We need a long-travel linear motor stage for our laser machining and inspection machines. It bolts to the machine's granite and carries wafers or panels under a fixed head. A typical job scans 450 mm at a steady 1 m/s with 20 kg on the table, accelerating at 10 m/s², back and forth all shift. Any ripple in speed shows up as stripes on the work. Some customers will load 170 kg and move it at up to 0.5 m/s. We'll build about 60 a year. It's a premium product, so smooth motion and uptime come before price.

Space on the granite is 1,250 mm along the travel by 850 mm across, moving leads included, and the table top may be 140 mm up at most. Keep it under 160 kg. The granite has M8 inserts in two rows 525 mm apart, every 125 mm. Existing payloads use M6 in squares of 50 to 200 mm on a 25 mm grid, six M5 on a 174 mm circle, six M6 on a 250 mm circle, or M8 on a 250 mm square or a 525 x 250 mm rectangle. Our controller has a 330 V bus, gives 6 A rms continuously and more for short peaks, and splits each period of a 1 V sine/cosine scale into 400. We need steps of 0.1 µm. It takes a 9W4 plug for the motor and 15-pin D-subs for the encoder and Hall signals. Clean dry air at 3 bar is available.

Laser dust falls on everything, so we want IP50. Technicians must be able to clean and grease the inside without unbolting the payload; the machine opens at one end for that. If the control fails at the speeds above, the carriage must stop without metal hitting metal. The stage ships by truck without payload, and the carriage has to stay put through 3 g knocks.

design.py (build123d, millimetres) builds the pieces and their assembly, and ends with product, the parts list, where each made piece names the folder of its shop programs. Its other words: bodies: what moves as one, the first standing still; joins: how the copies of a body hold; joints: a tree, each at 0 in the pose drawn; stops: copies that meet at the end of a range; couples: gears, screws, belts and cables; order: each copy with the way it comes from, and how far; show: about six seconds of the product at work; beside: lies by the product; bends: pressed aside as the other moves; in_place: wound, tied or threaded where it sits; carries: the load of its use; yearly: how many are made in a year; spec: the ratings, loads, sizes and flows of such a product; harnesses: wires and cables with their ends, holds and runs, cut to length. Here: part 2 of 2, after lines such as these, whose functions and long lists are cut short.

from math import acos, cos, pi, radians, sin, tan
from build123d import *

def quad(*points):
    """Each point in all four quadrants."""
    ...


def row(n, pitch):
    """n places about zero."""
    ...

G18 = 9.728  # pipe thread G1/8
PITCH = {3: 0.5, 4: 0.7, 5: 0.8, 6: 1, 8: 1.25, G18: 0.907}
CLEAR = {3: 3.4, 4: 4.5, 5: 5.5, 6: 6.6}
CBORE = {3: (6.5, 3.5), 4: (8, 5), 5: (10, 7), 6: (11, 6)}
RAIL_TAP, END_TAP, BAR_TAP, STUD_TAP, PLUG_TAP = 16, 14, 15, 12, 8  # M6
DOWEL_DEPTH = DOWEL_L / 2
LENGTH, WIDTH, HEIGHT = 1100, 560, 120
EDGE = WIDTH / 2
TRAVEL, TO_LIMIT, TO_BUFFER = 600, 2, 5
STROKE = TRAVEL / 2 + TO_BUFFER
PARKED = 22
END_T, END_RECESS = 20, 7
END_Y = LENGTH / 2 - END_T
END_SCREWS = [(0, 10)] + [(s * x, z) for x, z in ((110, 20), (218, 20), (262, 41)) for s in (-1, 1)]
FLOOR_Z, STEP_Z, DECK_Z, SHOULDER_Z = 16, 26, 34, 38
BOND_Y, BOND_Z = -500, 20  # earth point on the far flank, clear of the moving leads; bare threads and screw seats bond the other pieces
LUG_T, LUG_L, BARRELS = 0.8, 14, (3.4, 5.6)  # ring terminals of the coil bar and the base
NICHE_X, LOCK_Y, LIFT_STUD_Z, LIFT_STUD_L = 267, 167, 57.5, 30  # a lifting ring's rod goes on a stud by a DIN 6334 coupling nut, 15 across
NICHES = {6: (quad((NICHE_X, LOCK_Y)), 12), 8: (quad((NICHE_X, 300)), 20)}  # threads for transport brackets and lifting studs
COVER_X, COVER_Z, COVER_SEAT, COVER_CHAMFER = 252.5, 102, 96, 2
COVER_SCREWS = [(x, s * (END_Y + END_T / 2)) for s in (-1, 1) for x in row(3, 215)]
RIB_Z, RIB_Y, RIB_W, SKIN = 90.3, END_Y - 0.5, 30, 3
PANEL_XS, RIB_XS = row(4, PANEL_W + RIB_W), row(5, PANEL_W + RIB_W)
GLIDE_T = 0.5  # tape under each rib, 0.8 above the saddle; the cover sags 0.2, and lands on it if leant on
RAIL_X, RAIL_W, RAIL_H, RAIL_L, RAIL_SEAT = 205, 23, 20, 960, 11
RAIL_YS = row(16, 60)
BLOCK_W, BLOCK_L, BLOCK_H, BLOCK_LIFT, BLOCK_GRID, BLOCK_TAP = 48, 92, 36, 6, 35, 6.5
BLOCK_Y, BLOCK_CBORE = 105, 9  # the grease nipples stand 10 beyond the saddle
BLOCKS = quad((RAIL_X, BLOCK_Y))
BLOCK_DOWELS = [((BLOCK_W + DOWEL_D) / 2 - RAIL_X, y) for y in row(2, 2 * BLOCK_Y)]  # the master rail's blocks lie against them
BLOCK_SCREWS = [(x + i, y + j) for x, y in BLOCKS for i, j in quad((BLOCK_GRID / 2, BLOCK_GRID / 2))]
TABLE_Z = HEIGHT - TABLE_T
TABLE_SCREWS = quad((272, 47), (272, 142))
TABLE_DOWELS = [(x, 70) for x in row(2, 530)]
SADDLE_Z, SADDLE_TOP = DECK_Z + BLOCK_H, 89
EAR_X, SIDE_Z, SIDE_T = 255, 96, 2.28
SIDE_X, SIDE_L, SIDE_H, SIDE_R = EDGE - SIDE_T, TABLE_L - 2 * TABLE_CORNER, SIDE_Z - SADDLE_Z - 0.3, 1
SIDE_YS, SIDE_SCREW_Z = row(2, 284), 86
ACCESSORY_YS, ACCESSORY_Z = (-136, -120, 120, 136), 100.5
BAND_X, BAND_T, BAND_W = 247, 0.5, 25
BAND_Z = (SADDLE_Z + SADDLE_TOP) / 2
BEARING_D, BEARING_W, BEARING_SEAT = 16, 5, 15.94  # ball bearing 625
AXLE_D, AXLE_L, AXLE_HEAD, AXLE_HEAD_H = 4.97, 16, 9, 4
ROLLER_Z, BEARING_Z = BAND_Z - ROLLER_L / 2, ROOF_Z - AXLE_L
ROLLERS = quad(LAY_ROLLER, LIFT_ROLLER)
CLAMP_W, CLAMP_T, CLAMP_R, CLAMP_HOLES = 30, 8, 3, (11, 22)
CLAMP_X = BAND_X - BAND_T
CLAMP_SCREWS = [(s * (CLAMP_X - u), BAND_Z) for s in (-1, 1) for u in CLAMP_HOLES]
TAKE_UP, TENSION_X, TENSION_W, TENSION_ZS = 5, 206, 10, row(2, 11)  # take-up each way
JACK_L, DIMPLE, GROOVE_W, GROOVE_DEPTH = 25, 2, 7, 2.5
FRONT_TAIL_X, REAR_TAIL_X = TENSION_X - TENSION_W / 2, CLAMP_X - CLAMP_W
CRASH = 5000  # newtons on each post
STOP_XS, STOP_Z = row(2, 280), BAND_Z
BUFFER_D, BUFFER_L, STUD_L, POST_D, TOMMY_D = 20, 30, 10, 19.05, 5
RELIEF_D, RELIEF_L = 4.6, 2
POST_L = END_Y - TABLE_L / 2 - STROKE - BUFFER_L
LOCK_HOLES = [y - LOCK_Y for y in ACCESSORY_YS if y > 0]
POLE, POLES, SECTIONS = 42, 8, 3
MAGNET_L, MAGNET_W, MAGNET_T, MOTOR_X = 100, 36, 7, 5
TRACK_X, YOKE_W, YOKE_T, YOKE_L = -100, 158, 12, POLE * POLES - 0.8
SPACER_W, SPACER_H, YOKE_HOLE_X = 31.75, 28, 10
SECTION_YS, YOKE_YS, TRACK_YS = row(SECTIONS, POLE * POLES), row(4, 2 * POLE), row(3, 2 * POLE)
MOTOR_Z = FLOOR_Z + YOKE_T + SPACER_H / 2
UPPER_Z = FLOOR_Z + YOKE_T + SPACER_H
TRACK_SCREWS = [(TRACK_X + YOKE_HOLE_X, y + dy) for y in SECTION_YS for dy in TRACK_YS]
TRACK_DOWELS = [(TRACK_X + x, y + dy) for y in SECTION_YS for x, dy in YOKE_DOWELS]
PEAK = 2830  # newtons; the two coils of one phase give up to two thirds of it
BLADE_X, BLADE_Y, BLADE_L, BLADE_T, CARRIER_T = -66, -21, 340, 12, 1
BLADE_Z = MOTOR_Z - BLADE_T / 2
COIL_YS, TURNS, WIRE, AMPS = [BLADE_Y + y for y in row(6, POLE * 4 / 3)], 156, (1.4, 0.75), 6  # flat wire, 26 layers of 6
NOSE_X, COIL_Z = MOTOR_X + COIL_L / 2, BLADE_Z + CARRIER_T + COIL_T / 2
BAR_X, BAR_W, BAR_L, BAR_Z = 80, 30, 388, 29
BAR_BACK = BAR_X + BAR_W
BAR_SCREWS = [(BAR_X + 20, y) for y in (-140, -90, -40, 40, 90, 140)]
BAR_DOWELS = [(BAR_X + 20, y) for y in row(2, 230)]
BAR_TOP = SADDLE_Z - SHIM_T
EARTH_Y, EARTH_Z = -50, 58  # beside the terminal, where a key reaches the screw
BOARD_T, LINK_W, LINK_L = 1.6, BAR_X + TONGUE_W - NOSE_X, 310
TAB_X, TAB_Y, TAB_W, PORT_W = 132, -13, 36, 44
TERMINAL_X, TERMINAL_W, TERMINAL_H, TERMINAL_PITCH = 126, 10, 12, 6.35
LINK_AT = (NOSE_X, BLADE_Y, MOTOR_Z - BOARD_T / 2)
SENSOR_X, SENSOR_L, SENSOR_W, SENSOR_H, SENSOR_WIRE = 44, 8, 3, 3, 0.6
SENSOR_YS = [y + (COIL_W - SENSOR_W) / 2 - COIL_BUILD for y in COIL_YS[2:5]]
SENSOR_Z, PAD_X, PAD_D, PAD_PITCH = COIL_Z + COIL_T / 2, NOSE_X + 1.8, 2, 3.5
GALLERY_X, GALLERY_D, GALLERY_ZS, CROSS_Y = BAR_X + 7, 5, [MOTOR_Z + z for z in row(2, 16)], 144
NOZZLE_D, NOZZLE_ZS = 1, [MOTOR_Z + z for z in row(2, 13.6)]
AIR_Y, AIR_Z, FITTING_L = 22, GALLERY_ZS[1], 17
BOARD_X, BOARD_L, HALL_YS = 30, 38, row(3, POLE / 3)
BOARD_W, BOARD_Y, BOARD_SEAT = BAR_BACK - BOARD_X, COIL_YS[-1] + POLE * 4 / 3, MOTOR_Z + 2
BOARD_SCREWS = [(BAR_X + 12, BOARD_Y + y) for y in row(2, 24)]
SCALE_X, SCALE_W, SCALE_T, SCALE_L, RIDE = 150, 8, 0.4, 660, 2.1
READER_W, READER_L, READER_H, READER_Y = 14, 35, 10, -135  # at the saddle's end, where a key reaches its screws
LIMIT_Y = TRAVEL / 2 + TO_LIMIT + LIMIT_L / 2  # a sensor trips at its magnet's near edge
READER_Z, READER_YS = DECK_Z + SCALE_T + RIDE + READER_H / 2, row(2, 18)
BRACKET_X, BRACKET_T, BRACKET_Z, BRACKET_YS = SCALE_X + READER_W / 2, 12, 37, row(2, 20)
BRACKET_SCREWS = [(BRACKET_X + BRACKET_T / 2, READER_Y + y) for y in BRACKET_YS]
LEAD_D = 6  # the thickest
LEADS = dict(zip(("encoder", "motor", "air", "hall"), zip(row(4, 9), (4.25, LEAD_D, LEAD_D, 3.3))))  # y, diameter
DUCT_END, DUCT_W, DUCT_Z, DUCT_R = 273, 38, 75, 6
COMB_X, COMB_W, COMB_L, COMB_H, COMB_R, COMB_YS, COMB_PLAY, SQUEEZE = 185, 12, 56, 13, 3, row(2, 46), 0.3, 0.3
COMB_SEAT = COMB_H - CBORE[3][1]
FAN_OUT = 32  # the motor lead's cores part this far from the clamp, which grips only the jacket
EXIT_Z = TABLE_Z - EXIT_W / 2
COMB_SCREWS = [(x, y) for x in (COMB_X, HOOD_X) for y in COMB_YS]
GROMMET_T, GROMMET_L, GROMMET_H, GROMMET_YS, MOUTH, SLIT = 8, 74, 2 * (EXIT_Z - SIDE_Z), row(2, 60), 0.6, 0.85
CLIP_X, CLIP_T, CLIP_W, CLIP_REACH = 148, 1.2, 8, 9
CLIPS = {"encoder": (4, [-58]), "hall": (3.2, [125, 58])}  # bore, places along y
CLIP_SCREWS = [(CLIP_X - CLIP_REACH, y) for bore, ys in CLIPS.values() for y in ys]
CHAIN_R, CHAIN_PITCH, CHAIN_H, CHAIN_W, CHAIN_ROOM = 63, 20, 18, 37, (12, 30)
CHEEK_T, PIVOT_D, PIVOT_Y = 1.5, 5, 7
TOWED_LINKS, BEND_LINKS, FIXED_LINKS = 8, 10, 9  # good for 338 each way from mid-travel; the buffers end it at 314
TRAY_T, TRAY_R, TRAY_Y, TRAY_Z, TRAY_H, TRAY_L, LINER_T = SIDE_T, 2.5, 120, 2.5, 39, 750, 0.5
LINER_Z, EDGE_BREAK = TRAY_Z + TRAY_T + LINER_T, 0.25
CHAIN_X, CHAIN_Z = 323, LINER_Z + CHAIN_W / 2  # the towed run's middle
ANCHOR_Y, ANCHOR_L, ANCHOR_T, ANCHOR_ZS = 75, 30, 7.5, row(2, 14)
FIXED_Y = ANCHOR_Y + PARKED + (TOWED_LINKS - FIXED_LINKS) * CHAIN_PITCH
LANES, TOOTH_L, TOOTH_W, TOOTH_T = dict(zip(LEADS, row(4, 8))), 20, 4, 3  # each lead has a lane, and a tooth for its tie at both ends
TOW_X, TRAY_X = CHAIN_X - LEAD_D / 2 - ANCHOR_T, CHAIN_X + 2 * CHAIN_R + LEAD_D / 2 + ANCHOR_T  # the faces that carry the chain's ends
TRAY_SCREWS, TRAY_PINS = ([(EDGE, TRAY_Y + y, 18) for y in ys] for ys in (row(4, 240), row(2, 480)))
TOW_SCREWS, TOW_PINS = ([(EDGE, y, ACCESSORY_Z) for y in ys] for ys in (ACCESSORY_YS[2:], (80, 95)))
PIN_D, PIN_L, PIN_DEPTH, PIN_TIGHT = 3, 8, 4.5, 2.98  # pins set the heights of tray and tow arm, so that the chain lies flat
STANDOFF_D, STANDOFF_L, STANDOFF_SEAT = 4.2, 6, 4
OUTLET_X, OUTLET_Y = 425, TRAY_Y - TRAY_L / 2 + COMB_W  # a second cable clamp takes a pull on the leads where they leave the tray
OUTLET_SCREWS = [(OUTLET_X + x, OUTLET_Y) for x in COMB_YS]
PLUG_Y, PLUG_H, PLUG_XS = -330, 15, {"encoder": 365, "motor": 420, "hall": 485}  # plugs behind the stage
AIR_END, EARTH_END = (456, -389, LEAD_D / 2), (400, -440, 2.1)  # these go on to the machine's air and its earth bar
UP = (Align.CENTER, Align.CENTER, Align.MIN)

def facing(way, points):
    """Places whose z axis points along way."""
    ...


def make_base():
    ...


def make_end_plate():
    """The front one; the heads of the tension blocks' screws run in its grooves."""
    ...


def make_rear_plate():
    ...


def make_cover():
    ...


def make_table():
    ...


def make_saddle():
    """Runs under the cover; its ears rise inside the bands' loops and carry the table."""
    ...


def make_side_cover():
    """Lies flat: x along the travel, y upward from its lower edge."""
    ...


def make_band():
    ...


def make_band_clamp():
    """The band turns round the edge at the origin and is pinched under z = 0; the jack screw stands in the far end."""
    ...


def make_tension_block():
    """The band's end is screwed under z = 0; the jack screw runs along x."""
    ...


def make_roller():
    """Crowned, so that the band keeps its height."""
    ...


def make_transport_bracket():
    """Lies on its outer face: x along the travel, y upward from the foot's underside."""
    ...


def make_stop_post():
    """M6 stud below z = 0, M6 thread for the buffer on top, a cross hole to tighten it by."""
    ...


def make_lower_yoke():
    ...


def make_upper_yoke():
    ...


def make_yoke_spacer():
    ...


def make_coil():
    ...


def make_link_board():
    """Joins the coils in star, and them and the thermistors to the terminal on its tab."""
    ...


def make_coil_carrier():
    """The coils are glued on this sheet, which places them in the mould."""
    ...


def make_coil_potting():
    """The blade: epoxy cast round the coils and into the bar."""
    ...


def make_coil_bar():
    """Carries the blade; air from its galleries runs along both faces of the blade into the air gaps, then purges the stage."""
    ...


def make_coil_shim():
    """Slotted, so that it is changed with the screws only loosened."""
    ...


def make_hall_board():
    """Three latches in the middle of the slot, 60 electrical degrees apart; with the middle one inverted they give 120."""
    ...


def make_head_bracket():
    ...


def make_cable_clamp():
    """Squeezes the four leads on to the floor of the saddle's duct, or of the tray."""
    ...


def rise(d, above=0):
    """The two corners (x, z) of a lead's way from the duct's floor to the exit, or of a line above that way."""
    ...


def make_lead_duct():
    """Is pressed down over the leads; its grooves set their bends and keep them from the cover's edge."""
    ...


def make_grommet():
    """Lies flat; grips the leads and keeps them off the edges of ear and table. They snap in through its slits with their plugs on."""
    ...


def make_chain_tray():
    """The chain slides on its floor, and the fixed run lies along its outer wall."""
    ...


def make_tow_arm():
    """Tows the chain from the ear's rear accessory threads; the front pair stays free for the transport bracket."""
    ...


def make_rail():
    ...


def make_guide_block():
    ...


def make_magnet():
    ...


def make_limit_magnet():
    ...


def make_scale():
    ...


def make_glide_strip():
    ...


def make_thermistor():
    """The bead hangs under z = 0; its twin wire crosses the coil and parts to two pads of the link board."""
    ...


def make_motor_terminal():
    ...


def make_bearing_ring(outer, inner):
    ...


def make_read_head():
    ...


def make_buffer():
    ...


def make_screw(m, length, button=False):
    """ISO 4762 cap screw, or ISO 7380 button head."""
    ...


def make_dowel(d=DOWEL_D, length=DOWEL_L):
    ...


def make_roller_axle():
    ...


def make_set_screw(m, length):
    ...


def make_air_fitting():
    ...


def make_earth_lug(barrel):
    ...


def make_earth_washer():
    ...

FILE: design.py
def make_clip(bore):
    """A P-clip hanging under z = 0; its lead runs along y."""
    r = bore / 2 + CLIP_T
    with BuildPart() as clip:
        with BuildSketch(Plane.XZ):
            Rectangle(CLIP_REACH + CLIP_W / 2, 2 * CLIP_T, align=Align.MAX)
            with Locations((0, -r)):
                Circle(r)
                Circle(bore / 2, mode=Mode.SUBTRACT)
        extrude(amount=CLIP_W / 2, both=True)
        with Locations((-CLIP_REACH, 0)):
            Hole(CLEAR[3] / 2)
    return clip.part


def make_chain_half(links):
    """Straight links from an end bracket's middle along y, then half of the bend toward +x."""
    start, (room_h, room_w) = ANCHOR_L / 2, CHAIN_ROOM
    turn = start + links * CHAIN_PITCH
    with BuildPart() as chain:
        for h, w, mode in ((CHAIN_H, CHAIN_W, Mode.ADD), (room_h, room_w, Mode.SUBTRACT)):
            with BuildSketch():
                with Locations((CHAIN_R, turn)):
                    Circle(CHAIN_R + h / 2)
                    Circle(CHAIN_R - h / 2, mode=Mode.SUBTRACT)
                    Rectangle(2 * CHAIN_R, 2 * CHAIN_R, align=(Align.MAX, Align.MIN), mode=Mode.INTERSECT)
                with Locations((0, (start + turn) / 2)):
                    Rectangle(h, turn - start)
            extrude(amount=w / 2, both=True, mode=mode)
        with BuildSketch():  # gaps between the crossbars
            with Locations([(0, (start + turn) / 2 + y) for y in row(links, CHAIN_PITCH)]):
                Rectangle(2 * CHAIN_H, CHAIN_PITCH / 2)
            with Locations((CHAIN_R, turn)), PolarLocations(CHAIN_R, BEND_LINKS // 2, 90 + 90 / BEND_LINKS, 90):
                Rectangle(2 * CHAIN_H, CHAIN_PITCH / 2)
        extrude(amount=room_w / 2, both=True, mode=Mode.SUBTRACT)
        with Locations([(0, PIVOT_Y, z) for z in row(2, CHAIN_W - CHEEK_T)]):  # cheeks that snap over the bracket's pivots
            Box(CHAIN_H, 2 * (start - PIVOT_Y), CHEEK_T)
            Hole(PIVOT_D / 2)
    return chain.part


def make_chain_end():
    """Screwed on at x = 0; the chain goes on toward +y, and the strain relief's teeth point to -y."""
    with BuildPart() as end:
        with BuildSketch(Plane.XZ):
            Rectangle(CHAIN_H, CHAIN_W - 2 * CHEEK_T - 0.4, align=(Align.MIN, Align.CENTER))
            with Locations((ANCHOR_T, 0)):
                Rectangle(CHAIN_H, CHAIN_ROOM[1], align=(Align.MIN, Align.CENTER), mode=Mode.SUBTRACT)
        extrude(amount=ANCHOR_L / 2, both=True)
        with Locations([(CHAIN_X - TOW_X, PIVOT_Y, z) for z in row(2, CHAIN_W - 2 * CHEEK_T)]):
            Cylinder(PIVOT_D / 2, 1.2)
        with Locations([(ANCHOR_T, -ANCHOR_L / 2, z) for z in LANES.values()]):
            Box(TOOTH_T, TOOTH_L, TOOTH_W, align=(Align.MAX, Align.MAX, Align.CENTER))
        with Locations([(ANCHOR_T, -ANCHOR_L / 2 - TOOTH_L, z) for z in LANES.values()]):  # heads that keep the ties on
            Box(TOOTH_T, TOOTH_T, LEAD_D, align=(Align.MAX, Align.MIN, Align.CENTER))
        with Locations(facing((-1, 0, 0), [(0, 0, z) for z in ANCHOR_ZS])):
            Hole(1.5)
    return end.part


def make_tray_liner():
    """Its end is turned down over the edge that the leads cross."""
    x, width = CHAIN_X + CHAIN_R - TRAY_R, 2 * CHAIN_R + CHAIN_H
    with BuildPart() as liner:
        with Locations((x, TRAY_Y - TRAY_L / 2, LINER_Z)):
            Box(width, TRAY_L, LINER_T, align=(Align.CENTER, Align.MIN, Align.MAX))
            Box(width, LINER_T, LINER_Z - TRAY_Z, align=(Align.CENTER, Align.MAX, Align.MAX))
        with Locations(OUTLET_SCREWS):
            Hole(CLEAR[4] / 2, LINER_Z)
    return liner.part


def make_standoff():
    with BuildPart() as standoff:
        Cylinder(STANDOFF_D / 2, STANDOFF_L, align=UP)
        Hole(1.5)
    return standoff.part


def make_plug(shell):
    """A D-sub in its hood, shell A 25.3 wide or shell B 39; the lead enters at x = 0."""
    half = shell / 2 + 7
    with BuildPart() as plug:
        with BuildSketch():
            Polygon((0, -7), (18, -half), (40, -half), (40, half), (18, half), (0, 7), align=None)
        extrude(amount=PLUG_H)
        with BuildSketch(Plane.YZ.offset(40)) as nose:
            with Locations((0, PLUG_H / 2)):
                Trapezoid(shell + 0.7, 8.4, 80)
            fillet(nose.vertices(), 2)
        extrude(amount=6)
    return plug.part


def at(x=0, y=0, z=0):
    """A place on the carriage."""
    return Pos(x, y + PARKED, z)


CARRIAGE = at()
ENDS = [Rot(Z=a) * Pos(0, -END_Y) for a in (0, 180)]  # the end plates' inner faces
SIDES = [CARRIAGE * Rot(Z=a) * Plane.YZ.offset(SIDE_X).location * Pos(0, SADDLE_Z) for a in (0, 180)]
GROMMET = CARRIAGE * Plane.YZ.offset(EDGE).location * Pos(0, EXIT_Z)
INWARD, OUTWARD, TO_X, TO_MINUS_X, FLIP = Rot(X=-90), Rot(X=90), Rot(Y=90), Rot(Y=-90), Rot(X=180)
EARTHS = [at(BAR_BACK, EARTH_Y, EARTH_Z) * TO_X * Rot(Z=90), Pos(EDGE, BOND_Y, BOND_Z) * TO_X * Rot(Z=90)]
CLAMPS = [end * Pos(0, BAND_T, BAND_Z) * INWARD * Rot(Z=a) for end in ENDS for a in (0, 180)]  # on a band's tail, which lies toward -x
ANCHORS = [at(TOW_X, ANCHOR_Y, CHAIN_Z), Pos(TRAY_X, FIXED_Y, CHAIN_Z) * Rot(Y=180)]  # the chain's towed and fixed end
SHEET_SEATS = [place * Pos(TRAY_T) * TO_X for place in [at(*p) for p in TOW_SCREWS] + [Pos(p) for p in TRAY_SCREWS]]
PLUGS = {name: Pos(x, PLUG_Y) * Rot(Z=-90) for name, x in PLUG_XS.items()}
LOCKS = [Pos(TRAY_X + 15, y) * Rot(Z=-90) for y in (-160, -60)]

if __name__ == "__main__":
    rail, guide_block, band, glide_strip = make_rail(), make_guide_block(), make_band(), make_glide_strip()
    lower_yoke, upper_yoke, yoke_spacer = make_lower_yoke(), make_upper_yoke(), make_yoke_spacer()
    magnet, limit_magnet, lifting_stud = make_magnet(), make_limit_magnet(), make_set_screw(8, LIFT_STUD_L)
    coil, roller, axle, side_cover, dowel = make_coil(), make_roller(), make_roller_axle(), make_side_cover(), make_dowel()
    band_clamp, tension_block, stop_post, buffer = make_band_clamp(), make_tension_block(), make_stop_post(), make_buffer()
    thermistor, gallery_plug, transport_bracket, plug = make_thermistor(), make_set_screw(6, 6), make_transport_bracket(), make_plug(25.3)
    inner_ring, outer_ring = make_bearing_ring(8.5, 5), make_bearing_ring(BEARING_D, 8.6)
    m6x12, m6x16, m6x25, m6x45, m6x55 = (make_screw(6, n) for n in (12, 16, 25, 45, 55))
    m4x10, m4x16, m4x25, jack_screw = (make_screw(4, n) for n in (10, 16, 25, JACK_L))
    m5x16, m3x8, m3x14, m3x20 = (make_screw(*s) for s in ((5, 16), (3, 8), (3, 14), (3, 20)))
    button3, button4, long_button4 = (make_screw(*s, True) for s in ((3, 8), (4, 14), (4, 20)))
    cable_clamp, chain_end, standoff, toothed_washer, pin = make_cable_clamp(), make_chain_end(), make_standoff(), make_earth_washer(), make_dowel(PIN_D, PIN_L)
    encoder_clip, hall_clip = (make_clip(bore) for bore, ys in CLIPS.values())
    yoke_seat = UPPER_Z + YOKE_T - CBORE[6][1]
    assembly = Compound(children=[
        Pos() * make_base(),  # Base-1
        *[Pos(x, y, LIFT_STUD_Z) * lifting_stud for x, y in NICHES[8][0]],  # Lifting stud
        *[Pos(s * RAIL_X, 0, DECK_Z) * rail for s in (-1, 1)],  # Rail
        *[Pos(s * RAIL_X, y, DECK_Z + RAIL_SEAT) * m6x25 for s in (-1, 1) for y in RAIL_YS],  # Rail screw
        *[Pos(x, y, FLOOR_Z - DOWEL_DEPTH) * dowel for x, y in TRACK_DOWELS],  # Track dowel
        *[Pos(TRACK_X, y, FLOOR_Z) * lower_yoke for y in SECTION_YS],  # Lower yoke
        *[Pos(TRACK_X, y, FLOOR_Z + YOKE_T) * yoke_spacer for y in SECTION_YS],  # Yoke spacer
        *[Pos(TRACK_X, y, UPPER_Z) * upper_yoke for y in SECTION_YS],  # Upper yoke
        *[Pos(MOTOR_X, y, z) * magnet for z in (FLOOR_Z + YOKE_T, UPPER_Z - MAGNET_T) for y in row(SECTIONS * POLES, POLE)],  # Magnet
        *[Pos(TRACK_X + YOKE_HOLE_X, y + dy, yoke_seat) * m6x45 for y in SECTION_YS for dy in YOKE_YS],  # Yoke screw
        *[Pos(x, y, yoke_seat) * m6x55 for x, y in TRACK_SCREWS],  # Track screw
        Pos(SCALE_X, READER_Y, DECK_Z) * make_scale(),  # Scale-1
        *[Pos(SCALE_X + s * SCALE_W, READER_Y + s * LIMIT_Y, DECK_Z) * limit_magnet for s in (-1, 1)],  # Limit magnet
        ENDS[0] * make_end_plate(),  # End plate-1
        ENDS[1] * make_rear_plate(),  # Rear plate-1
        *[end * Pos(x, END_RECESS - END_T, z) * OUTWARD * m6x25 for end in ENDS for x, z in END_SCREWS],  # End screw
        *[end * Pos(x, 0, STOP_Z) * INWARD * stop_post for end in ENDS for x in STOP_XS],  # Stop post
        *[end * Pos(x, POST_L, STOP_Z) * INWARD * buffer for end in ENDS for x in STOP_XS],  # Buffer
        *[Pos(0, 0, BAND_Z) * Rot(Y=a) * band for a in (180, 0)],  # Band
        *[tail * Pos(-CLAMP_X) * band_clamp for tail in CLAMPS],  # Band clamp
        *[end * Pos(x, BAND_T + CLAMP_T, z) * INWARD * m4x16 for end in ENDS for x, z in CLAMP_SCREWS],  # Clamp screw
        *[tail * Pos(-TENSION_X) * tension_block for tail in CLAMPS[:2]],  # Tension block
        *[tail * Pos(-TENSION_X, y, -BAND_T) * FLIP * button3 for tail in CLAMPS[:2] for y in TENSION_ZS],  # Tail screw
        *[tail * Pos(JACK_L - REAR_TAIL_X - DIMPLE, 0, CLAMP_T / 2) * TO_X * jack_screw for tail in CLAMPS[:2]],  # Jack screw
        Pos() * make_cover(),  # Cover-1
        *[Pos(x, 0, RIB_Z - GLIDE_T) * glide_strip for x in RIB_XS],  # Glide strip
        *[Pos(x, y, COVER_Z) * button4 for x, y in COVER_SCREWS[:3]],  # Cover screw
        *[Pos(x, y, COVER_Z) * long_button4 for x, y in COVER_SCREWS[3:]],  # Rear cover screw
        *[at(x, y, DECK_Z) * Rot(Z=180 * (y < 0)) * guide_block for x, y in BLOCKS],  # Guide block
        CARRIAGE * make_saddle(),  # Saddle-1
        *[at(x, y, SADDLE_Z - DOWEL_DEPTH) * dowel for x, y in BLOCK_DOWELS],  # Block dowel
        *[at(x, y, SADDLE_TOP - BLOCK_CBORE) * m6x16 for x, y in BLOCK_SCREWS],  # Block screw
        CARRIAGE * make_coil_bar(),  # Coil bar-1
        at(BLADE_X, BLADE_Y, BLADE_Z) * make_coil_carrier(),  # Coil carrier-1
        *[at(MOTOR_X, y, COIL_Z) * coil for y in COIL_YS],  # Coil
        at(*LINK_AT) * make_link_board(),  # Link board-1
        *[at(SENSOR_X, y, SENSOR_Z) * thermistor for y in SENSOR_YS],  # Thermistor
        at(TERMINAL_X, TAB_Y, MOTOR_Z + BOARD_T / 2) * make_motor_terminal(),  # Motor terminal-1
        CARRIAGE * make_coil_potting(),  # Coil potting-1
        *[at(x, y, BAR_TOP - DOWEL_DEPTH) * dowel for x, y in BAR_DOWELS],  # Bar dowel
        at(BAR_X, 0, BAR_TOP) * make_coil_shim(),  # Coil shim-1
        *[at(x, y, SADDLE_TOP - CBORE[6][1]) * m6x25 for x, y in BAR_SCREWS],  # Bar screw
        *[at(GALLERY_X, -BAR_L / 2, z) * OUTWARD * gallery_plug for z in GALLERY_ZS],  # Gallery plug
        at(GALLERY_X, CROSS_Y, BAR_TOP - 0.5) * gallery_plug,  # Gallery plug-3
        at(BAR_BACK, AIR_Y, AIR_Z) * TO_X * make_air_fitting(),  # Air fitting-1
        *[point * toothed_washer for point in EARTHS],  # Earth washer
        EARTHS[0] * Pos(Z=LUG_T) * make_earth_lug(BARRELS[0]),  # Earth lug-1
        EARTHS[1] * Pos(Z=LUG_T) * make_earth_lug(BARRELS[1]),  # Base earth lug-1
        *[point * Pos(Z=2 * LUG_T) * m4x10 for point in EARTHS],  # Earth screw
        at(BOARD_X, BOARD_Y, BOARD_SEAT) * FLIP * make_hall_board(),  # Hall board-1
        *[at(x, y, BOARD_SEAT - BOARD_T) * FLIP * m3x8 for x, y in BOARD_SCREWS],  # Board screw
        at(BRACKET_X, READER_Y) * make_head_bracket(),  # Head bracket-1
        *[at(x, y, SADDLE_TOP - CBORE[4][1]) * m4x25 for x, y in BRACKET_SCREWS],  # Bracket screw
        at(SCALE_X, READER_Y, READER_Z) * make_read_head(),  # Read head-1
        *[at(BRACKET_X - READER_W, READER_Y + y, READER_Z) * TO_MINUS_X * m3x20 for y in READER_YS],  # Head screw
        *[at(CLIP_X, y, SADDLE_Z) * encoder_clip for y in CLIPS["encoder"][1]],  # Encoder clip
        *[at(CLIP_X, y, SADDLE_Z) * hall_clip for y in CLIPS["hall"][1]],  # Hall clip
        *[at(x, y, SADDLE_Z - 2 * CLIP_T) * FLIP * m3x8 for x, y in CLIP_SCREWS],  # Clip screw
        at(COMB_X, 0, DUCT_Z) * cable_clamp,  # Cable clamp-1
        CARRIAGE * make_lead_duct(),  # Lead duct-1
        *[at(x, y, DUCT_Z + COMB_SEAT) * m3x14 for x, y in COMB_SCREWS],  # Cable clamp screw
        GROMMET * make_grommet(),  # Grommet-1
        *[GROMMET * Pos(y, ACCESSORY_Z - EXIT_Z, GROMMET_T) * m4x16 for y in GROMMET_YS],  # Grommet screw
        *[at(x, y, ROLLER_Z) * roller for x, y in ROLLERS],  # Roller
        *[at(x, y, BEARING_Z) * outer_ring for x, y in ROLLERS],  # Outer ring
        *[at(x, y, BEARING_Z) * inner_ring for x, y in ROLLERS],  # Inner ring
        *[at(x, y, BEARING_Z) * FLIP * axle for x, y in ROLLERS],  # Roller axle
        *[side * side_cover for side in SIDES],  # Side cover
        *[side * Pos(y, SIDE_SCREW_Z - SADDLE_Z, SIDE_T) * button3 for side in SIDES for y in SIDE_YS],  # Side screw
        *[at(x, y, TABLE_Z - DOWEL_DEPTH) * dowel for x, y in TABLE_DOWELS],  # Table dowel
        at(z=TABLE_Z) * make_table(),  # Table-1
        *[at(x, y, HEIGHT - CBORE[5][1]) * m5x16 for x, y in TABLE_SCREWS],  # Table screw
        Pos() * make_chain_tray(),  # Chain tray-1
        Pos() * make_tray_liner(),  # Tray liner-1
        *[Pos(x, y, TRAY_Z) * standoff for x, y in OUTLET_SCREWS],  # Standoff
        *[place * Pos(-PIN_DEPTH) * TO_X * pin for place in [at(*p) for p in TOW_PINS] + [Pos(p) for p in TRAY_PINS]],  # Flange pin
        CARRIAGE * make_tow_arm(),  # Tow arm-1
        *[seat * toothed_washer for seat in SHEET_SEATS],  # Lock washer
        *[seat * Pos(Z=LUG_T) * m4x10 for seat in SHEET_SEATS],  # Flange screw
        *[end * chain_end for end in ANCHORS],  # Chain end
        *[end * Pos(-TRAY_T, 0, z) * TO_MINUS_X * button3 for end in ANCHORS for z in ANCHOR_ZS],  # Chain screw
        ANCHORS[0] * Pos(CHAIN_X - TOW_X) * make_chain_half(TOWED_LINKS),  # Towed energy chain-1
        ANCHORS[1] * Pos(CHAIN_X - TOW_X) * make_chain_half(FIXED_LINKS),  # Fixed energy chain-1
        Pos(OUTLET_X, OUTLET_Y, LINER_Z) * Rot(Z=-90) * cable_clamp,  # Cable clamp-2
        *[Pos(x, y, LINER_Z + COMB_SEAT) * m3x14 for x, y in OUTLET_SCREWS],  # Cable clamp screw
        PLUGS["motor"] * make_plug(39),  # Motor plug-1
        PLUGS["hall"] * plug,  # Hall plug-1
        PLUGS["encoder"] * plug,  # Encoder plug-1
        *[place * transport_bracket for place in LOCKS],  # Transport bracket
        *[place * Pos(-17, 30, 6) * FLIP * m6x12 for place in LOCKS],  # Foot screw
        *[place * Pos(x, 30, 4) * FLIP * m4x10 for place in LOCKS for x in LOCK_HOLES],  # Arm screw
    ])


def copies(name, last, first=1):
    return [f"{name}-{k}" for k in range(first, last + 1)]


def made(name, material, finish, **more):
    return {name: {"folder": name.lower().replace(" ", "_"), "material": material, "finish": finish, **more}}


def bought(name, what, finish="stainless steel", **more):
    return {name: {"bought": what, "finish": finish, **more}}


def thread(d, start, end, male=True, x=0, y=0):
    return {"male": male, "d": d, "pitch": PITCH[d], "from": [x, y, start], "to": [x, y, end]}


def put(names, way, travel):
    return {"put": names if isinstance(names, list) else [names], "from": way, "travel": travel}


def riding(x, y, z):
    """A point on the carriage."""
    return [x, y + PARKED, z]


PX, MX, PY, MY, PZ, MZ = [1, 0, 0], [-1, 0, 0], [0, 1, 0], [0, -1, 0], [0, 0, 1], [0, 0, -1]


def lead(name, kind, ends, inside, outside, cores=()):
    """A lead from the last of its ends outward, in its own lane k of every hold.
    inside: its runs as far as the clamp; outside: its lengths down to the chain, along the tray and beyond."""
    k, (y, d), (bore, clip_ys) = list(LEADS).index(name) + 1, LEADS[name], CLIPS.get(name, (0, []))
    z, tooth, lift = CHAIN_Z + LANES[name], (ANCHOR_L + TOOTH_L) / 2, ANCHOR_T + d / 2
    way = [riding(x, y, height) for x, height in rise(d)]
    in_chain = round((TOWED_LINKS + FIXED_LINKS) * CHAIN_PITCH + pi * ((TRAY_X - TOW_X) / 2 - lift) + 2 * tooth)
    clamp, grommet, towed, fixed, outlet, far = (f"{place}{k}" for place in ("clamp", "grommet", "towed", "fixed", "outlet", "far"))
    start = list(ends)[-1]
    stripped = ends[start]["by"] == "strip"
    return {
        "ends": {**ends, far: FAR_ENDS[name]},
        "holds": {**{f"{name}_clip{n}": {"by": f"{name.title()} clip-{n}", "at": riding(CLIP_X, v, SADDLE_Z - CLIP_T - bore / 2), "along": PY} for n, v in enumerate(clip_ys, 1)},
                  clamp: {"by": "Cable clamp-1", "at": riding(COMB_X, y, DUCT_Z + d / 2), "along": PX},
                  grommet: {"by": "Grommet-1", "at": riding(EDGE + GROMMET_T / 2, y, EXIT_Z), "along": PX},
                  towed: {"tie": "Chain end-1", "at": riding(TOW_X + lift, ANCHOR_Y - tooth, z), "along": PY, "after": "Towed energy chain-1"},
                  fixed: {"tie": "Chain end-2", "at": [TRAY_X - lift, FIXED_Y - tooth, z], "along": PY, "after": "Fixed energy chain-1"},
                  outlet: {"by": "Cable clamp-2", "at": [OUTLET_X + y, OUTLET_Y, LINER_Z + d / 2], "along": MY}},
        "runs": [*inside, {"via": [clamp, 107, *way, grommet], "in": "Lead duct-1"}, [grommet, outside[0], towed],
                 {"via": [towed, in_chain, fixed], "chain": True}, [fixed, outside[1], outlet, outside[2], far]],
        "wires": [[net, pin, f"{start}.{net}", f"{mm2} mm2 {colour} PTFE", amps] for net, pin, to, colour, mm2, amps in cores if stripped],
        "cables": [{"kind": kind, "d": d, "from": start, "to": far,
                    "cores": [[net, net if stripped else pin, str(to), f"{colour} {mm2} mm2", amps] for net, pin, to, colour, mm2, amps in cores]}]}


def loom(name, after, *leads):
    return {"name": name, "after": after, **{key: dict(item for part in leads for item in part[key].items()) for key in ("ends", "holds")},
            **{key: [item for part in leads for item in part[key]] for key in ("runs", "wires", "cables")}}


def d_sub(name, pins, keyed, **rating):
    """The lead's screen is clamped all round in the metal hood."""
    copy = f"{name.title()} plug-1"
    return {"on": copy, "drawn": copy, "by": f"D-sub {pins}", "keyed": keyed, "at": [PLUG_XS[name], PLUG_Y, PLUG_H / 2], "out": PY, **rating}


def earth(k, lug):
    mouth = EARTHS[k] * Pos(LUG_L, 0, LUG_T + BARRELS[k] / 2)
    return {"on": f"Earth screw-{k + 1}", "drawn": lug, "by": "ring M4", "at": list(mouth.position), "out": PY, "row": PX}


def jacket_end(x, y, z):
    return {"by": "strip", "at": riding(x, y, z), "along": PX, "body": "carriage"}


FAR_ENDS = {"motor": d_sub("motor", 9, "9W4 male, shell B", amps=20, mm2=1.5), "hall": d_sub("hall", 15, "female"), "encoder": d_sub("encoder", 15, "male"),
            "air": {"by": "open", "at": AIR_END, "out": PY}}
# Net, pin on the carriage, pin of the D-sub, colour, mm2, amps; 6 to 9 are the 9W4's power contacts A1 to A4
MOTOR_CORES = [("U", "terminal.1", 6, "black", 0.75, AMPS), ("V", "terminal.2", 7, "brown", 0.75, AMPS), ("W", "terminal.3", 8, "grey", 0.75, AMPS),
               ("PE", "earth.1", 9, "green-yellow", 0.75, 0), ("T1", "terminal.4", 1, "white", 0.14, 0.002), ("T4", "terminal.5", 2, "violet", 0.14, 0.002),
               ("PE", "earth.1", 9, "clear", 0.75, 0)]  # the screen's braid, twisted, sleeved and crimped in with the earth core
HALL_CORES = [("+5V", "board.5", 1, "red", 0.08, 0.02), ("GND", "board.1", 2, "black", 0.08, 0.02),
              ("HA", "board.4", 3, "yellow", 0.08, 0.002), ("HB", "board.3", 4, "green", 0.08, 0.002), ("HC", "board.2", 5, "white", 0.08, 0.002)]
ENCODER_CORES = [("+5V", "1", 4, "brown", 0.14, 0.1), ("0V", "2", 2, "white", 0.14, 0.1), ("A+", "3", 1, "red", 0.08, 0.01), ("A-", "4", 9, "blue", 0.08, 0.01),
                 ("B+", "5", 3, "yellow", 0.08, 0.01), ("B-", "6", 11, "green", 0.08, 0.01), ("I+", "7", 14, "violet", 0.08, 0.01), ("I-", "8", 7, "grey", 0.08, 0.01),
                 ("LIMIT1", "9", 8, "pink", 0.08, 0.01), ("LIMIT2", "10", 6, "black", 0.08, 0.01)]

CARRIAGE_LEADS = loom(
    "Carriage leads", "Earth screw-1",
    lead("encoder", "8x0.08 + 2x0.14 screened chain cable",
         {"head": {"on": "Read head-1", "by": "lead", "at": riding(SCALE_X, READER_Y + READER_L / 2, READER_Z), "out": PY}},
         [["head", 67, "encoder_clip1", 68, "clamp1"]], (150, 298, 102), ENCODER_CORES),
    lead("motor", "4x0.75 + 2x0.14 screened chain cable 600 V",
         {"terminal": {"board": "Link board-1", "ref": "J7", "by": "ferrule", "out": PX}, "earth": earth(0, "Earth lug-1"),
          "jacket2": jacket_end(COMB_X - FAN_OUT, LEADS["motor"][0], DUCT_Z + LEAD_D / 2)},
         [["terminal", 54, "jacket2", FAN_OUT, "clamp2"], ["earth", 78, "jacket2"]], (142, 297, 87), MOTOR_CORES),  # the earth core has the most slack
    lead("air", "PU hose 6x4", {"inlet": {"on": "Air fitting-1", "by": "fitting", "at": riding(BAR_BACK + FITTING_L, AIR_Y, AIR_Z), "out": PX}},
         [["inlet", 73, "clamp3"]], (130, 297, 150)),
    lead("hall", "5x0.08 screened chain cable",
         {"board": {"board": "Hall board-1", "ref": "J1"}, "jacket4": jacket_end(BAR_BACK + 15, BOARD_Y, BOARD_SEAT - BOARD_T - 1.8)},
         [["board", 13, "jacket4", 73, "hall_clip1", 67, "hall_clip2", 69, "clamp4"]], (120, 297, 110), HALL_CORES))
BASE_EARTH = {"name": "Base earth", "after": "Earth screw-2", "ends": {"earth": earth(1, "Base earth lug-1"), "far": {"by": "open", "at": EARTH_END, "out": MX}},
              "runs": [["earth", 140, "far"]], "wires": [["PE", "earth.1", "far.1", "4 mm2 green-yellow"]]}


def track_section(k):
    """Magnets are glued in a comb jig, north and south up in turn; the halves attract with up to 5 kN and are closed in a screw jig."""
    lower, upper = (copies("Magnet", n + POLES, n + 1) for n in (k * POLES, (k + SECTIONS) * POLES))
    return [{"group": f"upper half {k}", "steps": [{"put": [f"Upper yoke-{k + 1}"]}, put(upper, MZ, 20)]},
            {"group": f"section {k}", "steps": [
                {"put": [f"Lower yoke-{k + 1}"]}, put(lower, PZ, 20), put(f"Yoke spacer-{k + 1}", PZ, 40),
                put(f"@upper half {k}", PZ, 40), put(copies("Yoke screw", 4 * k + 4, 4 * k + 1), PZ, 50)]},
            put(f"@section {k}", PZ, 70)]


ALU, STEEL, BLACK = "aluminium 6061-T6", "mild steel S235", "#26262b anodised aluminium"
CHAIN = "energy chain 12 x 30 inside, R63, 27 links of 20, with snap-open crossbars and three separators"
GUIDE = "caged-ball profile rail guide, size 25, 960 long, two preloaded blocks"
COUNTS = {"Guide block": 4, "Saddle": 1, "Block dowel": 2, "Block screw": 16, "Coil bar": 1, "Coil carrier": 1, "Coil": 6, "Link board": 1, "Thermistor": 3,
          "Coil potting": 1, "Motor terminal": 1, "Bar dowel": 2, "Coil shim": 1, "Bar screw": 6, "Grommet": 1, "Grommet screw": 2,
          "Gallery plug": 3, "Air fitting": 1, "Earth washer": 1, "Earth lug": 1, "Earth screw": 1, "Hall board": 1, "Board screw": 2, "Head bracket": 1,
          "Bracket screw": 2, "Read head": 1, "Head screw": 2, "Cable clamp": 1, "Cable clamp screw": 4, "Roller axle": 8, "Inner ring": 8,
          "Encoder clip": 1, "Hall clip": 2, "Clip screw": 3, "Lead duct": 1, "Tow arm": 1, "Lock washer": 2, "Flange screw": 2, "Chain end": 1, "Chain screw": 2,
          "Flange pin": 2, "Towed energy chain": 1, "Side cover": 2, "Side screw": 4, "Table dowel": 2, "Table": 1, "Table screw": 8}  # what rides with the carriage
PLATES = ("End plate-1", "Rear plate-1")
TRANSPORT = copies("Transport bracket", 2) + copies("Foot screw", 2) + copies("Arm screw", 4)

product = {
    "name": "Long-travel linear motor stage",
    "yearly": 60,
    "pieces": {
        **made("Base", ALU, BLACK), **made("End plate", ALU, BLACK), **made("Rear plate", ALU, BLACK), **made("Cover", ALU, "#45475a anodised aluminium"),
        **made("Table", ALU, BLACK), **made("Saddle", ALU, BLACK), **made("Side cover", "aluminium 5052-H32", "#45475a anodised aluminium"),
        **made("Band", "fabric", "#2c2c2e rubber", flexible=True), **made("Band clamp", ALU, BLACK), **made("Tension block", ALU, BLACK),
        **made("Transport bracket", STEEL, "zinc steel"),
        **made("Roller", "acetal (POM)", "black plastic"), **made("Stop post", "stainless steel 303", "stainless steel", threads=[
            thread(6, -RELIEF_L, -STUD_L), thread(6, POST_L, POST_L - STUD_TAP, False)]),
        **made("Lower yoke", STEEL, "nickel"), **made("Upper yoke", STEEL, "nickel"), **made("Yoke spacer", STEEL, "nickel"),
        **made("Coil", "copper winding", "copper"), **made("Coil potting", "cast epoxy", "black plastic"), **made("Coil bar", ALU, BLACK),
        **made("Coil carrier", "G10 laminate", "#b8b870 plastic"),
        **made("Link board", "FR4", "green plastic"), **made("Hall board", "FR4", "green plastic"),
        **made("Head bracket", ALU, BLACK), **made("Cable clamp", "acetal (POM)", "black plastic"),
        **made("Coil shim", "stainless steel 304", "stainless steel"), **made("Grommet", "acetal (POM)", "black plastic"),
        **made("Chain tray", "aluminium 5052-H32", BLACK), **made("Tow arm", "aluminium 5052-H32", BLACK), **made("Lead duct", "PA12", "black plastic"),
        **bought("Rail", GUIDE, "steel", material="bearing steel 100Cr6", grams=3000),
        **bought("Guide block", GUIDE, "steel", material="bearing steel 100Cr6", grams=540, threads=[
            thread(6, BLOCK_H, BLOCK_H - BLOCK_TAP, False, x, y) for x, y in quad((BLOCK_GRID / 2, BLOCK_GRID / 2))]),
        **bought("Magnet", "NdFeB N45SH block magnet 100 x 36 x 7", "nickel", material="magnet NdFeB", grams=189),
        **bought("Scale", "steel tape scale, 20 um pitch, index at mid-travel, self-adhesive", "gold", material="spring steel", grams=12),
        **bought("Limit magnet", "limit magnet 20 x 6 x 1.5", "nickel", material="magnet NdFeB", grams=1.4),
        **bought("Read head", "optical encoder read head 5 V 0.5 W, 1 Vpp, with two limit sensors", "grey paint", grams=12),
        **bought("Thermistor", "PTC thermistor 125 C, DIN 44081", "blue plastic", grams=0.2),
        **bought("Motor terminal", "PCB screw terminal, 5 ways at 6.35, 630 V 16 A", "green plastic", grams=10),
        **bought("Glide strip", "self-adhesive UHMW-PE tape 30 x 0.5", "white plastic", material="UHMW-PE", grams=15),
        **bought("Outer ring", "BEARING 625", "steel"), **bought("Inner ring", "BEARING 625", "steel"),  # shielded
        **bought("Buffer", "polyurethane buffer 20 x 30, 95 Shore A, with M6 stud", "#c8862c rubber", material="rubber PU", grams=14, threads=[thread(6, 0, -STUD_L)]),
        **bought("Roller axle", "shoulder screw 5 f9 x 16, M4", material="stainless steel 303", grams=5, threads=[thread(4, -AXLE_L, -AXLE_L - 7)]),
        **bought("Air fitting", "push-in fitting, G1/8 to 6 mm tube", "nickel", material="brass C360", grams=12, threads=[thread(G18, 0, -5)]),
        **bought("Earth lug", "crimp ring terminal M4, 0.5 to 1.5 mm2", "tin", material="copper", grams=0.6),
        **bought("Base earth lug", "crimp ring terminal M4, 4 to 6 mm2", "tin", material="copper", grams=1.2),
        **bought("Earth washer", "toothed lock washer DIN 6797 M4", grams=0.2), **bought("Lock washer", "toothed lock washer DIN 6797 M4", grams=0.2),
        **bought("Encoder clip", "nylon P-clip 4 mm", "black plastic", material="PA6", grams=0.5),
        **bought("Hall clip", "nylon P-clip 3.2 mm", "black plastic", material="PA6", grams=0.5),
        **bought("Towed energy chain", CHAIN, "black plastic", material="PA6-GF30", grams=75),
        **bought("Fixed energy chain", CHAIN, "black plastic", material="PA6-GF30", grams=80),
        **bought("Chain end", "end bracket for the chain, with tie teeth and two M3 inserts", "black plastic", grams=14, threads=[
            {"male": False, "d": 3, "pitch": PITCH[3], "from": [0, 0, z], "to": [ANCHOR_T, 0, z]} for z in ANCHOR_ZS]),
        **bought("Tray liner", "self-adhesive UHMW-PE film 0.5", "black plastic", material="UHMW-PE", grams=48),
        **bought("Motor plug", "D-sub 9W4 male plug with hood", "nickel", grams=45),
        **bought("Hall plug", "D-sub 15 female plug with hood", "nickel", grams=35),
        **bought("Encoder plug", "D-sub 15 male plug with hood", "nickel", grams=35),
        **{name: {"bought": size, "finish": "blackened steel"} for name, size in {  # class 12.9
            "Rail screw": "ISO4762 M6x25", "Yoke screw": "ISO4762 M6x45", "Track screw": "ISO4762 M6x55",
            "Block screw": "ISO4762 M6x16", "Bar screw": "ISO4762 M6x25"}.items()},
        **{f"{name} dowel": {"bought": "ISO2338 8x20", "finish": "steel"} for name in ("Track", "Bar", "Block", "Table")},
        **{name: {"bought": size, "finish": "stainless steel"} for name, size in {  # cap screws A4-80
            "End screw": "ISO4762 M6x25", "Clamp screw": "ISO4762 M4x16", "Cover screw": "ISO7380 M4x14", "Grommet screw": "ISO4762 M4x16",
            "Gallery plug": "ISO4026 M6x6", "Earth screw": "ISO4762 M4x10", "Board screw": "ISO4762 M3x8", "Bracket screw": "ISO4762 M4x25",
            "Head screw": "ISO4762 M3x20", "Cable clamp screw": "ISO4762 M3x14", "Side screw": "ISO7380 M3x8",
            "Table screw": "ISO4762 M5x16", "Lifting stud": "ISO4026 M8x30", "Rear cover screw": "ISO7380 M4x20",
            "Tail screw": "ISO7380 M3x8", "Jack screw": "ISO4762 M4x25", "Foot screw": "ISO4762 M6x12", "Arm screw": "ISO4762 M4x10",
            "Clip screw": "ISO4762 M3x8", "Flange screw": "ISO4762 M4x10", "Chain screw": "ISO7380 M3x8", "Standoff": "STANDOFF M3x6", "Flange pin": "ISO2338 3x8"}.items()}},
    "bodies": {"frame": ["Base-1"], "carriage": [c for name, n in COUNTS.items() for c in copies(name, n)],
               **{f"roller {k}": [f"Roller-{k}", f"Outer ring-{k}"] for k in range(1, 9)}},
    "beside": TRANSPORT,
    "joins": [*[[f"Magnet-{(half * SECTIONS + k) * POLES + i + 1}", f"{yoke}-{k + 1}", "glue"]
                for half, yoke in enumerate(("Lower yoke", "Upper yoke")) for k in range(SECTIONS) for i in range(POLES)],
              *[[c, "Base-1", "glue"] for c in ["Scale-1"] + copies("Limit magnet", 2)],
              *[[c, "Cover-1", "glue"] for c in copies("Glide strip", 5)], ["Tray liner-1", "Chain tray-1", "glue"],
              *[[c, "Chain tray-1", "press"] for c in copies("Standoff", 2)], *[[c, "Base-1", "press"] for c in copies("Flange pin", 4, 3)],
              ["Towed energy chain-1", "Chain end-1", "snap"], ["Fixed energy chain-1", "Chain end-2", "snap"],
              *[[f"Thermistor-{k}", f"Coil-{k + 2}", "glue"] for k in (1, 2, 3)], ["Motor terminal-1", "Link board-1", "solder"],
              *[[c, "Saddle-1", "press"] for c in copies("Block dowel", 2) + copies("Table dowel", 2) + copies("Flange pin", 2)],
              *[[f"Outer ring-{k}", f"Roller-{k}", "press"] for k in range(1, 9)],
              *[[f"Inner ring-{k}", f"Roller axle-{k}", "glue"] for k in range(1, 9)],  # retaining compound
              # The epoxy is cast round these in a vacuum, not injected
              *[["Coil potting-1", c, "overmould"] for c in ["Coil bar-1", "Coil carrier-1", "Link board-1"] + copies("Thermistor", 3) + copies("Coil", 6)],
              *[[c, "Coil carrier-1", "glue"] for c in copies("Coil", 6)],
              *[[c, "Link board-1", "solder"] for c in copies("Thermistor", 3) + copies("Coil", 6)],
              # Threadlocker; it is also on the lifting studs and the small screws that have no lock washer, and seals the gallery plugs
              *[[c, "Saddle-1", "glue"] for c in copies("Roller axle", 8)],
              *[[f"Stop post-{k}", PLATES[k > 2], "glue"] for k in range(1, 5)],
              *[[f"Buffer-{k}", f"Stop post-{k}", "glue"] for k in range(1, 5)]],
    # Only the servo holds the carriage. Its range ends where it touches the buffers, without their yield
    "joints": [{"name": "travel", "type": "slide", "on": "frame", "moves": "carriage", "at": [0, PARKED, SADDLE_Z], "axis": PY,
                "range": [-STROKE - PARKED, STROKE - PARKED]},
               *[{"name": f"roller {k}", "type": "hinge", "on": "carriage", "moves": f"roller {k}", "at": [x, y + PARKED, BAND_Z], "axis": PZ}
                 for k, (x, y) in enumerate(ROLLERS, 1)]],
    "stops": [{"joint": "travel", "at": -STROKE - PARKED, "between": ["Saddle-1", "Buffer-1"]},
              {"joint": "travel", "at": STROKE - PARKED, "between": ["Saddle-1", "Buffer-3"]}],
    "couples": [{"follows": f"roller {k}", "drive": "travel", "between": [f"Roller-{k}", f"Band-{(k + 3) // 4}"], "friction": True} for k in range(1, 9)],
    "bends": [[f"Band-{k + 1}", c] for k in (0, 1)
              for c in ["Saddle-1"] + copies("Roller", 4 * k + 4, 4 * k + 1) + copies("Roller axle", 4 * k + 4, 4 * k + 1)],
    "harnesses": [CARRIAGE_LEADS, BASE_EARTH],
    "order": [
        {"put": ["Base-1"]}, put(copies("Lifting stud", 4), PZ, 40), put(copies("Flange pin", 4, 3), PX, 10),
        put(copies("Rail", 2), PZ, 60), put(copies("Rail screw", 32), PZ, 40), put(copies("Guide block", 4), MY, 720),
        put(copies("Track dowel", 6), PZ, 20), *[step for k in range(SECTIONS) for step in track_section(k)], put(copies("Track screw", 9), PZ, 60),
        put("Scale-1", PZ, 40), put(copies("Limit magnet", 2), PZ, 40),
        {"group": "coil unit", "steps": [
            {"put": ["Coil carrier-1"]}, put(copies("Coil", 6), PZ, 20), put("Link board-1", PX, 25), put(copies("Thermistor", 3), PZ, 10), put("Coil bar-1", PX, 60),
            {"put": ["Coil potting-1"], "in_place": "poured"}, put(copies("Gallery plug", 2), MY, 15), put("Gallery plug-3", PZ, 15),
            put("Air fitting-1", PX, 15), put("Motor terminal-1", PZ, 30),
            put("Hall board-1", MZ, 20), put(copies("Board screw", 2), MZ, 25), put(copies("Bar dowel", 2), PZ, 20), put("Coil shim-1", PZ, 20)]},
        {"group": "reader", "steps": [{"put": ["Head bracket-1"]}, put("Read head-1", MX, 20), put(copies("Head screw", 2), MX, 25)]},
        *[{"group": f"idler {k}", "steps": [{"put": [f"Roller-{k}"]}, put([f"Outer ring-{k}", f"Inner ring-{k}"], MZ, 20), put(f"Roller axle-{k}", MZ, 40)]}
          for k in range(1, 9)],
        {"group": "carriage", "steps": [
            {"put": ["Saddle-1"]}, put(copies("Block dowel", 2), MZ, 20), put(copies("Table dowel", 2), PZ, 20), put(copies("Flange pin", 2), PX, 10),
            put("@coil unit", MZ, 40), put(copies("Bar screw", 6), PZ, 30), put("@reader", MZ, 40),
            put(copies("Bracket screw", 2), PZ, 30), *[put(f"Earth {c}-1", PX, 15) for c in ("washer", "lug", "screw")],
            put(["Encoder clip-1"] + copies("Hall clip", 2), MZ, 20), put(copies("Clip screw", 3), MZ, 20),
            put("Cable clamp-1", PZ, 20), put("Lead duct-1", PZ, 35), put(copies("Cable clamp screw", 4), PZ, 20),
            put("Grommet-1", PX, 15), put(copies("Grommet screw", 2), PX, 20), *[put(f"@idler {k}", MZ, 35) for k in range(1, 9)]]},
        put("@carriage", MY, 760), put(copies("Block screw", 16), PZ, 30),
        {"put": copies("Band", 2), "in_place": "threaded"}, put(copies("Tension block", 2), PY, 20), put(copies("Tail screw", 4), MY, 15),
        *[step for k, (out, inward) in enumerate(((MY, PY), (PY, MY))) for step in (
            {"group": f"end {k}", "steps": [{"put": [PLATES[k]]}, put(copies("Stop post", 2 * k + 2, 2 * k + 1), inward, 20),
                                            put(copies("Buffer", 2 * k + 2, 2 * k + 1), inward, 20)]},
            put(f"@end {k}", out, 90), put(copies("End screw", 7 * k + 7, 7 * k + 1), out, 30))],
        put(copies("Band clamp", 4), PZ, 40),
        put(copies("Clamp screw", 4), PY, 20), put(copies("Clamp screw", 8, 5), MY, 20), put("Jack screw-1", PX, 25), put("Jack screw-2", MX, 25),
        put("Side cover-1", PX, 10), put(copies("Side screw", 2), PX, 15), put("Side cover-2", MX, 10), put(copies("Side screw", 4, 3), MX, 15),
        put("Table-1", PZ, 20), put(copies("Table screw", 8), PZ, 25),
        {"group": "lid", "steps": [{"put": ["Cover-1"]}, put(copies("Glide strip", 5), MZ, 10)]},
        {"put": ["@lid"], "path": [[0, 0, 1.5], [0, LENGTH + 10, 0]]}, put(copies("Cover screw", 3) + copies("Rear cover screw", 3), PZ, 25),
        {"group": "tray", "steps": [{"put": ["Chain tray-1"]}, put(copies("Standoff", 2), MZ, 10), put("Tray liner-1", PZ, 45),
                                    put("Chain end-2", MX, 20), put(copies("Chain screw", 4, 3), PX, 15)]},
        put("@tray", PX, 30), put(copies("Lock washer", 6, 3), PX, 15), put(copies("Flange screw", 6, 3), PX, 15),
        {"group": "tow arm", "steps": [{"put": ["Tow arm-1"]}, put("Chain end-1", PX, 20), put(copies("Chain screw", 2), MX, 15)]},
        put("@tow arm", PX, 20), put(copies("Lock washer", 2), PX, 15), put(copies("Flange screw", 2), PX, 15),
        put(["Towed energy chain-1", "Fixed energy chain-1"], PY, 25), put("Cable clamp-2", PZ, 45), put(copies("Cable clamp screw", 6, 5), PZ, 20),
        put(["Motor plug-1", "Hall plug-1", "Encoder plug-1"], PZ, 20), *[put(c, PX, 15) for c in ("Earth washer-2", "Base earth lug-1", "Earth screw-2")],
        put(TRANSPORT, PZ, 30)],
    "show": [{"move": {"travel": TRAVEL / 2 - PARKED}, "seconds": 1.5}, {"move": {"travel": -TRAVEL / 2 - PARKED}, "seconds": 2.5},
             {"move": {"travel": -150}, "seconds": 1}, {"move": {"travel": 0}, "seconds": 1}],
    "carries": [{"on": ["Table-1"], "newtons": 2000}],
    # Volts are the driver's DC bus, and fuse and current limit are in the driver; watts are the hot coils' loss at 6 A
    # The thrust is 393 N at 5 A; the motor is rated for 472 N at 6 A with its cooling air
    "spec": {"size": [None, LENGTH, HEIGHT], "volts": 330, "watts": 200, "ip": 50, "bar": 3, "range_c": [15, 35], "grams": 139000,
             "work": [{"drive": "travel", "by": "motor", "out": "travel", "travel": 2 * STROKE, "newtons": 393, "rated": 472}],
             "mates": [["Table-1", "table holes M6", [0, PARKED, HEIGHT], PZ], ["Table-1", "holes 100"], ["Table-1", "PCD 250"]],
             "loads": [{"on": c, "newtons": PEAK / 3, "way": PY, "at": [MOTOR_X, y + PARKED, COIL_Z]} for c, y in zip(copies("Coil", 6), COIL_YS)]
                      + [{"on": c, "newtons": CRASH, "way": MY, "at": [x, POST_L - END_Y, STOP_Z]} for c, x in zip(copies("Stop post", 2), STOP_XS)],
             "flows": [{"of": "air", "bar": 3, "in": [BAR_BACK + 10, AIR_Y + PARKED, AIR_Z],
                        "out": [BAR_X + 1, COIL_YS[0] + PARKED, z], "bore": 0.8} for z in NOZZLE_ZS]},
}
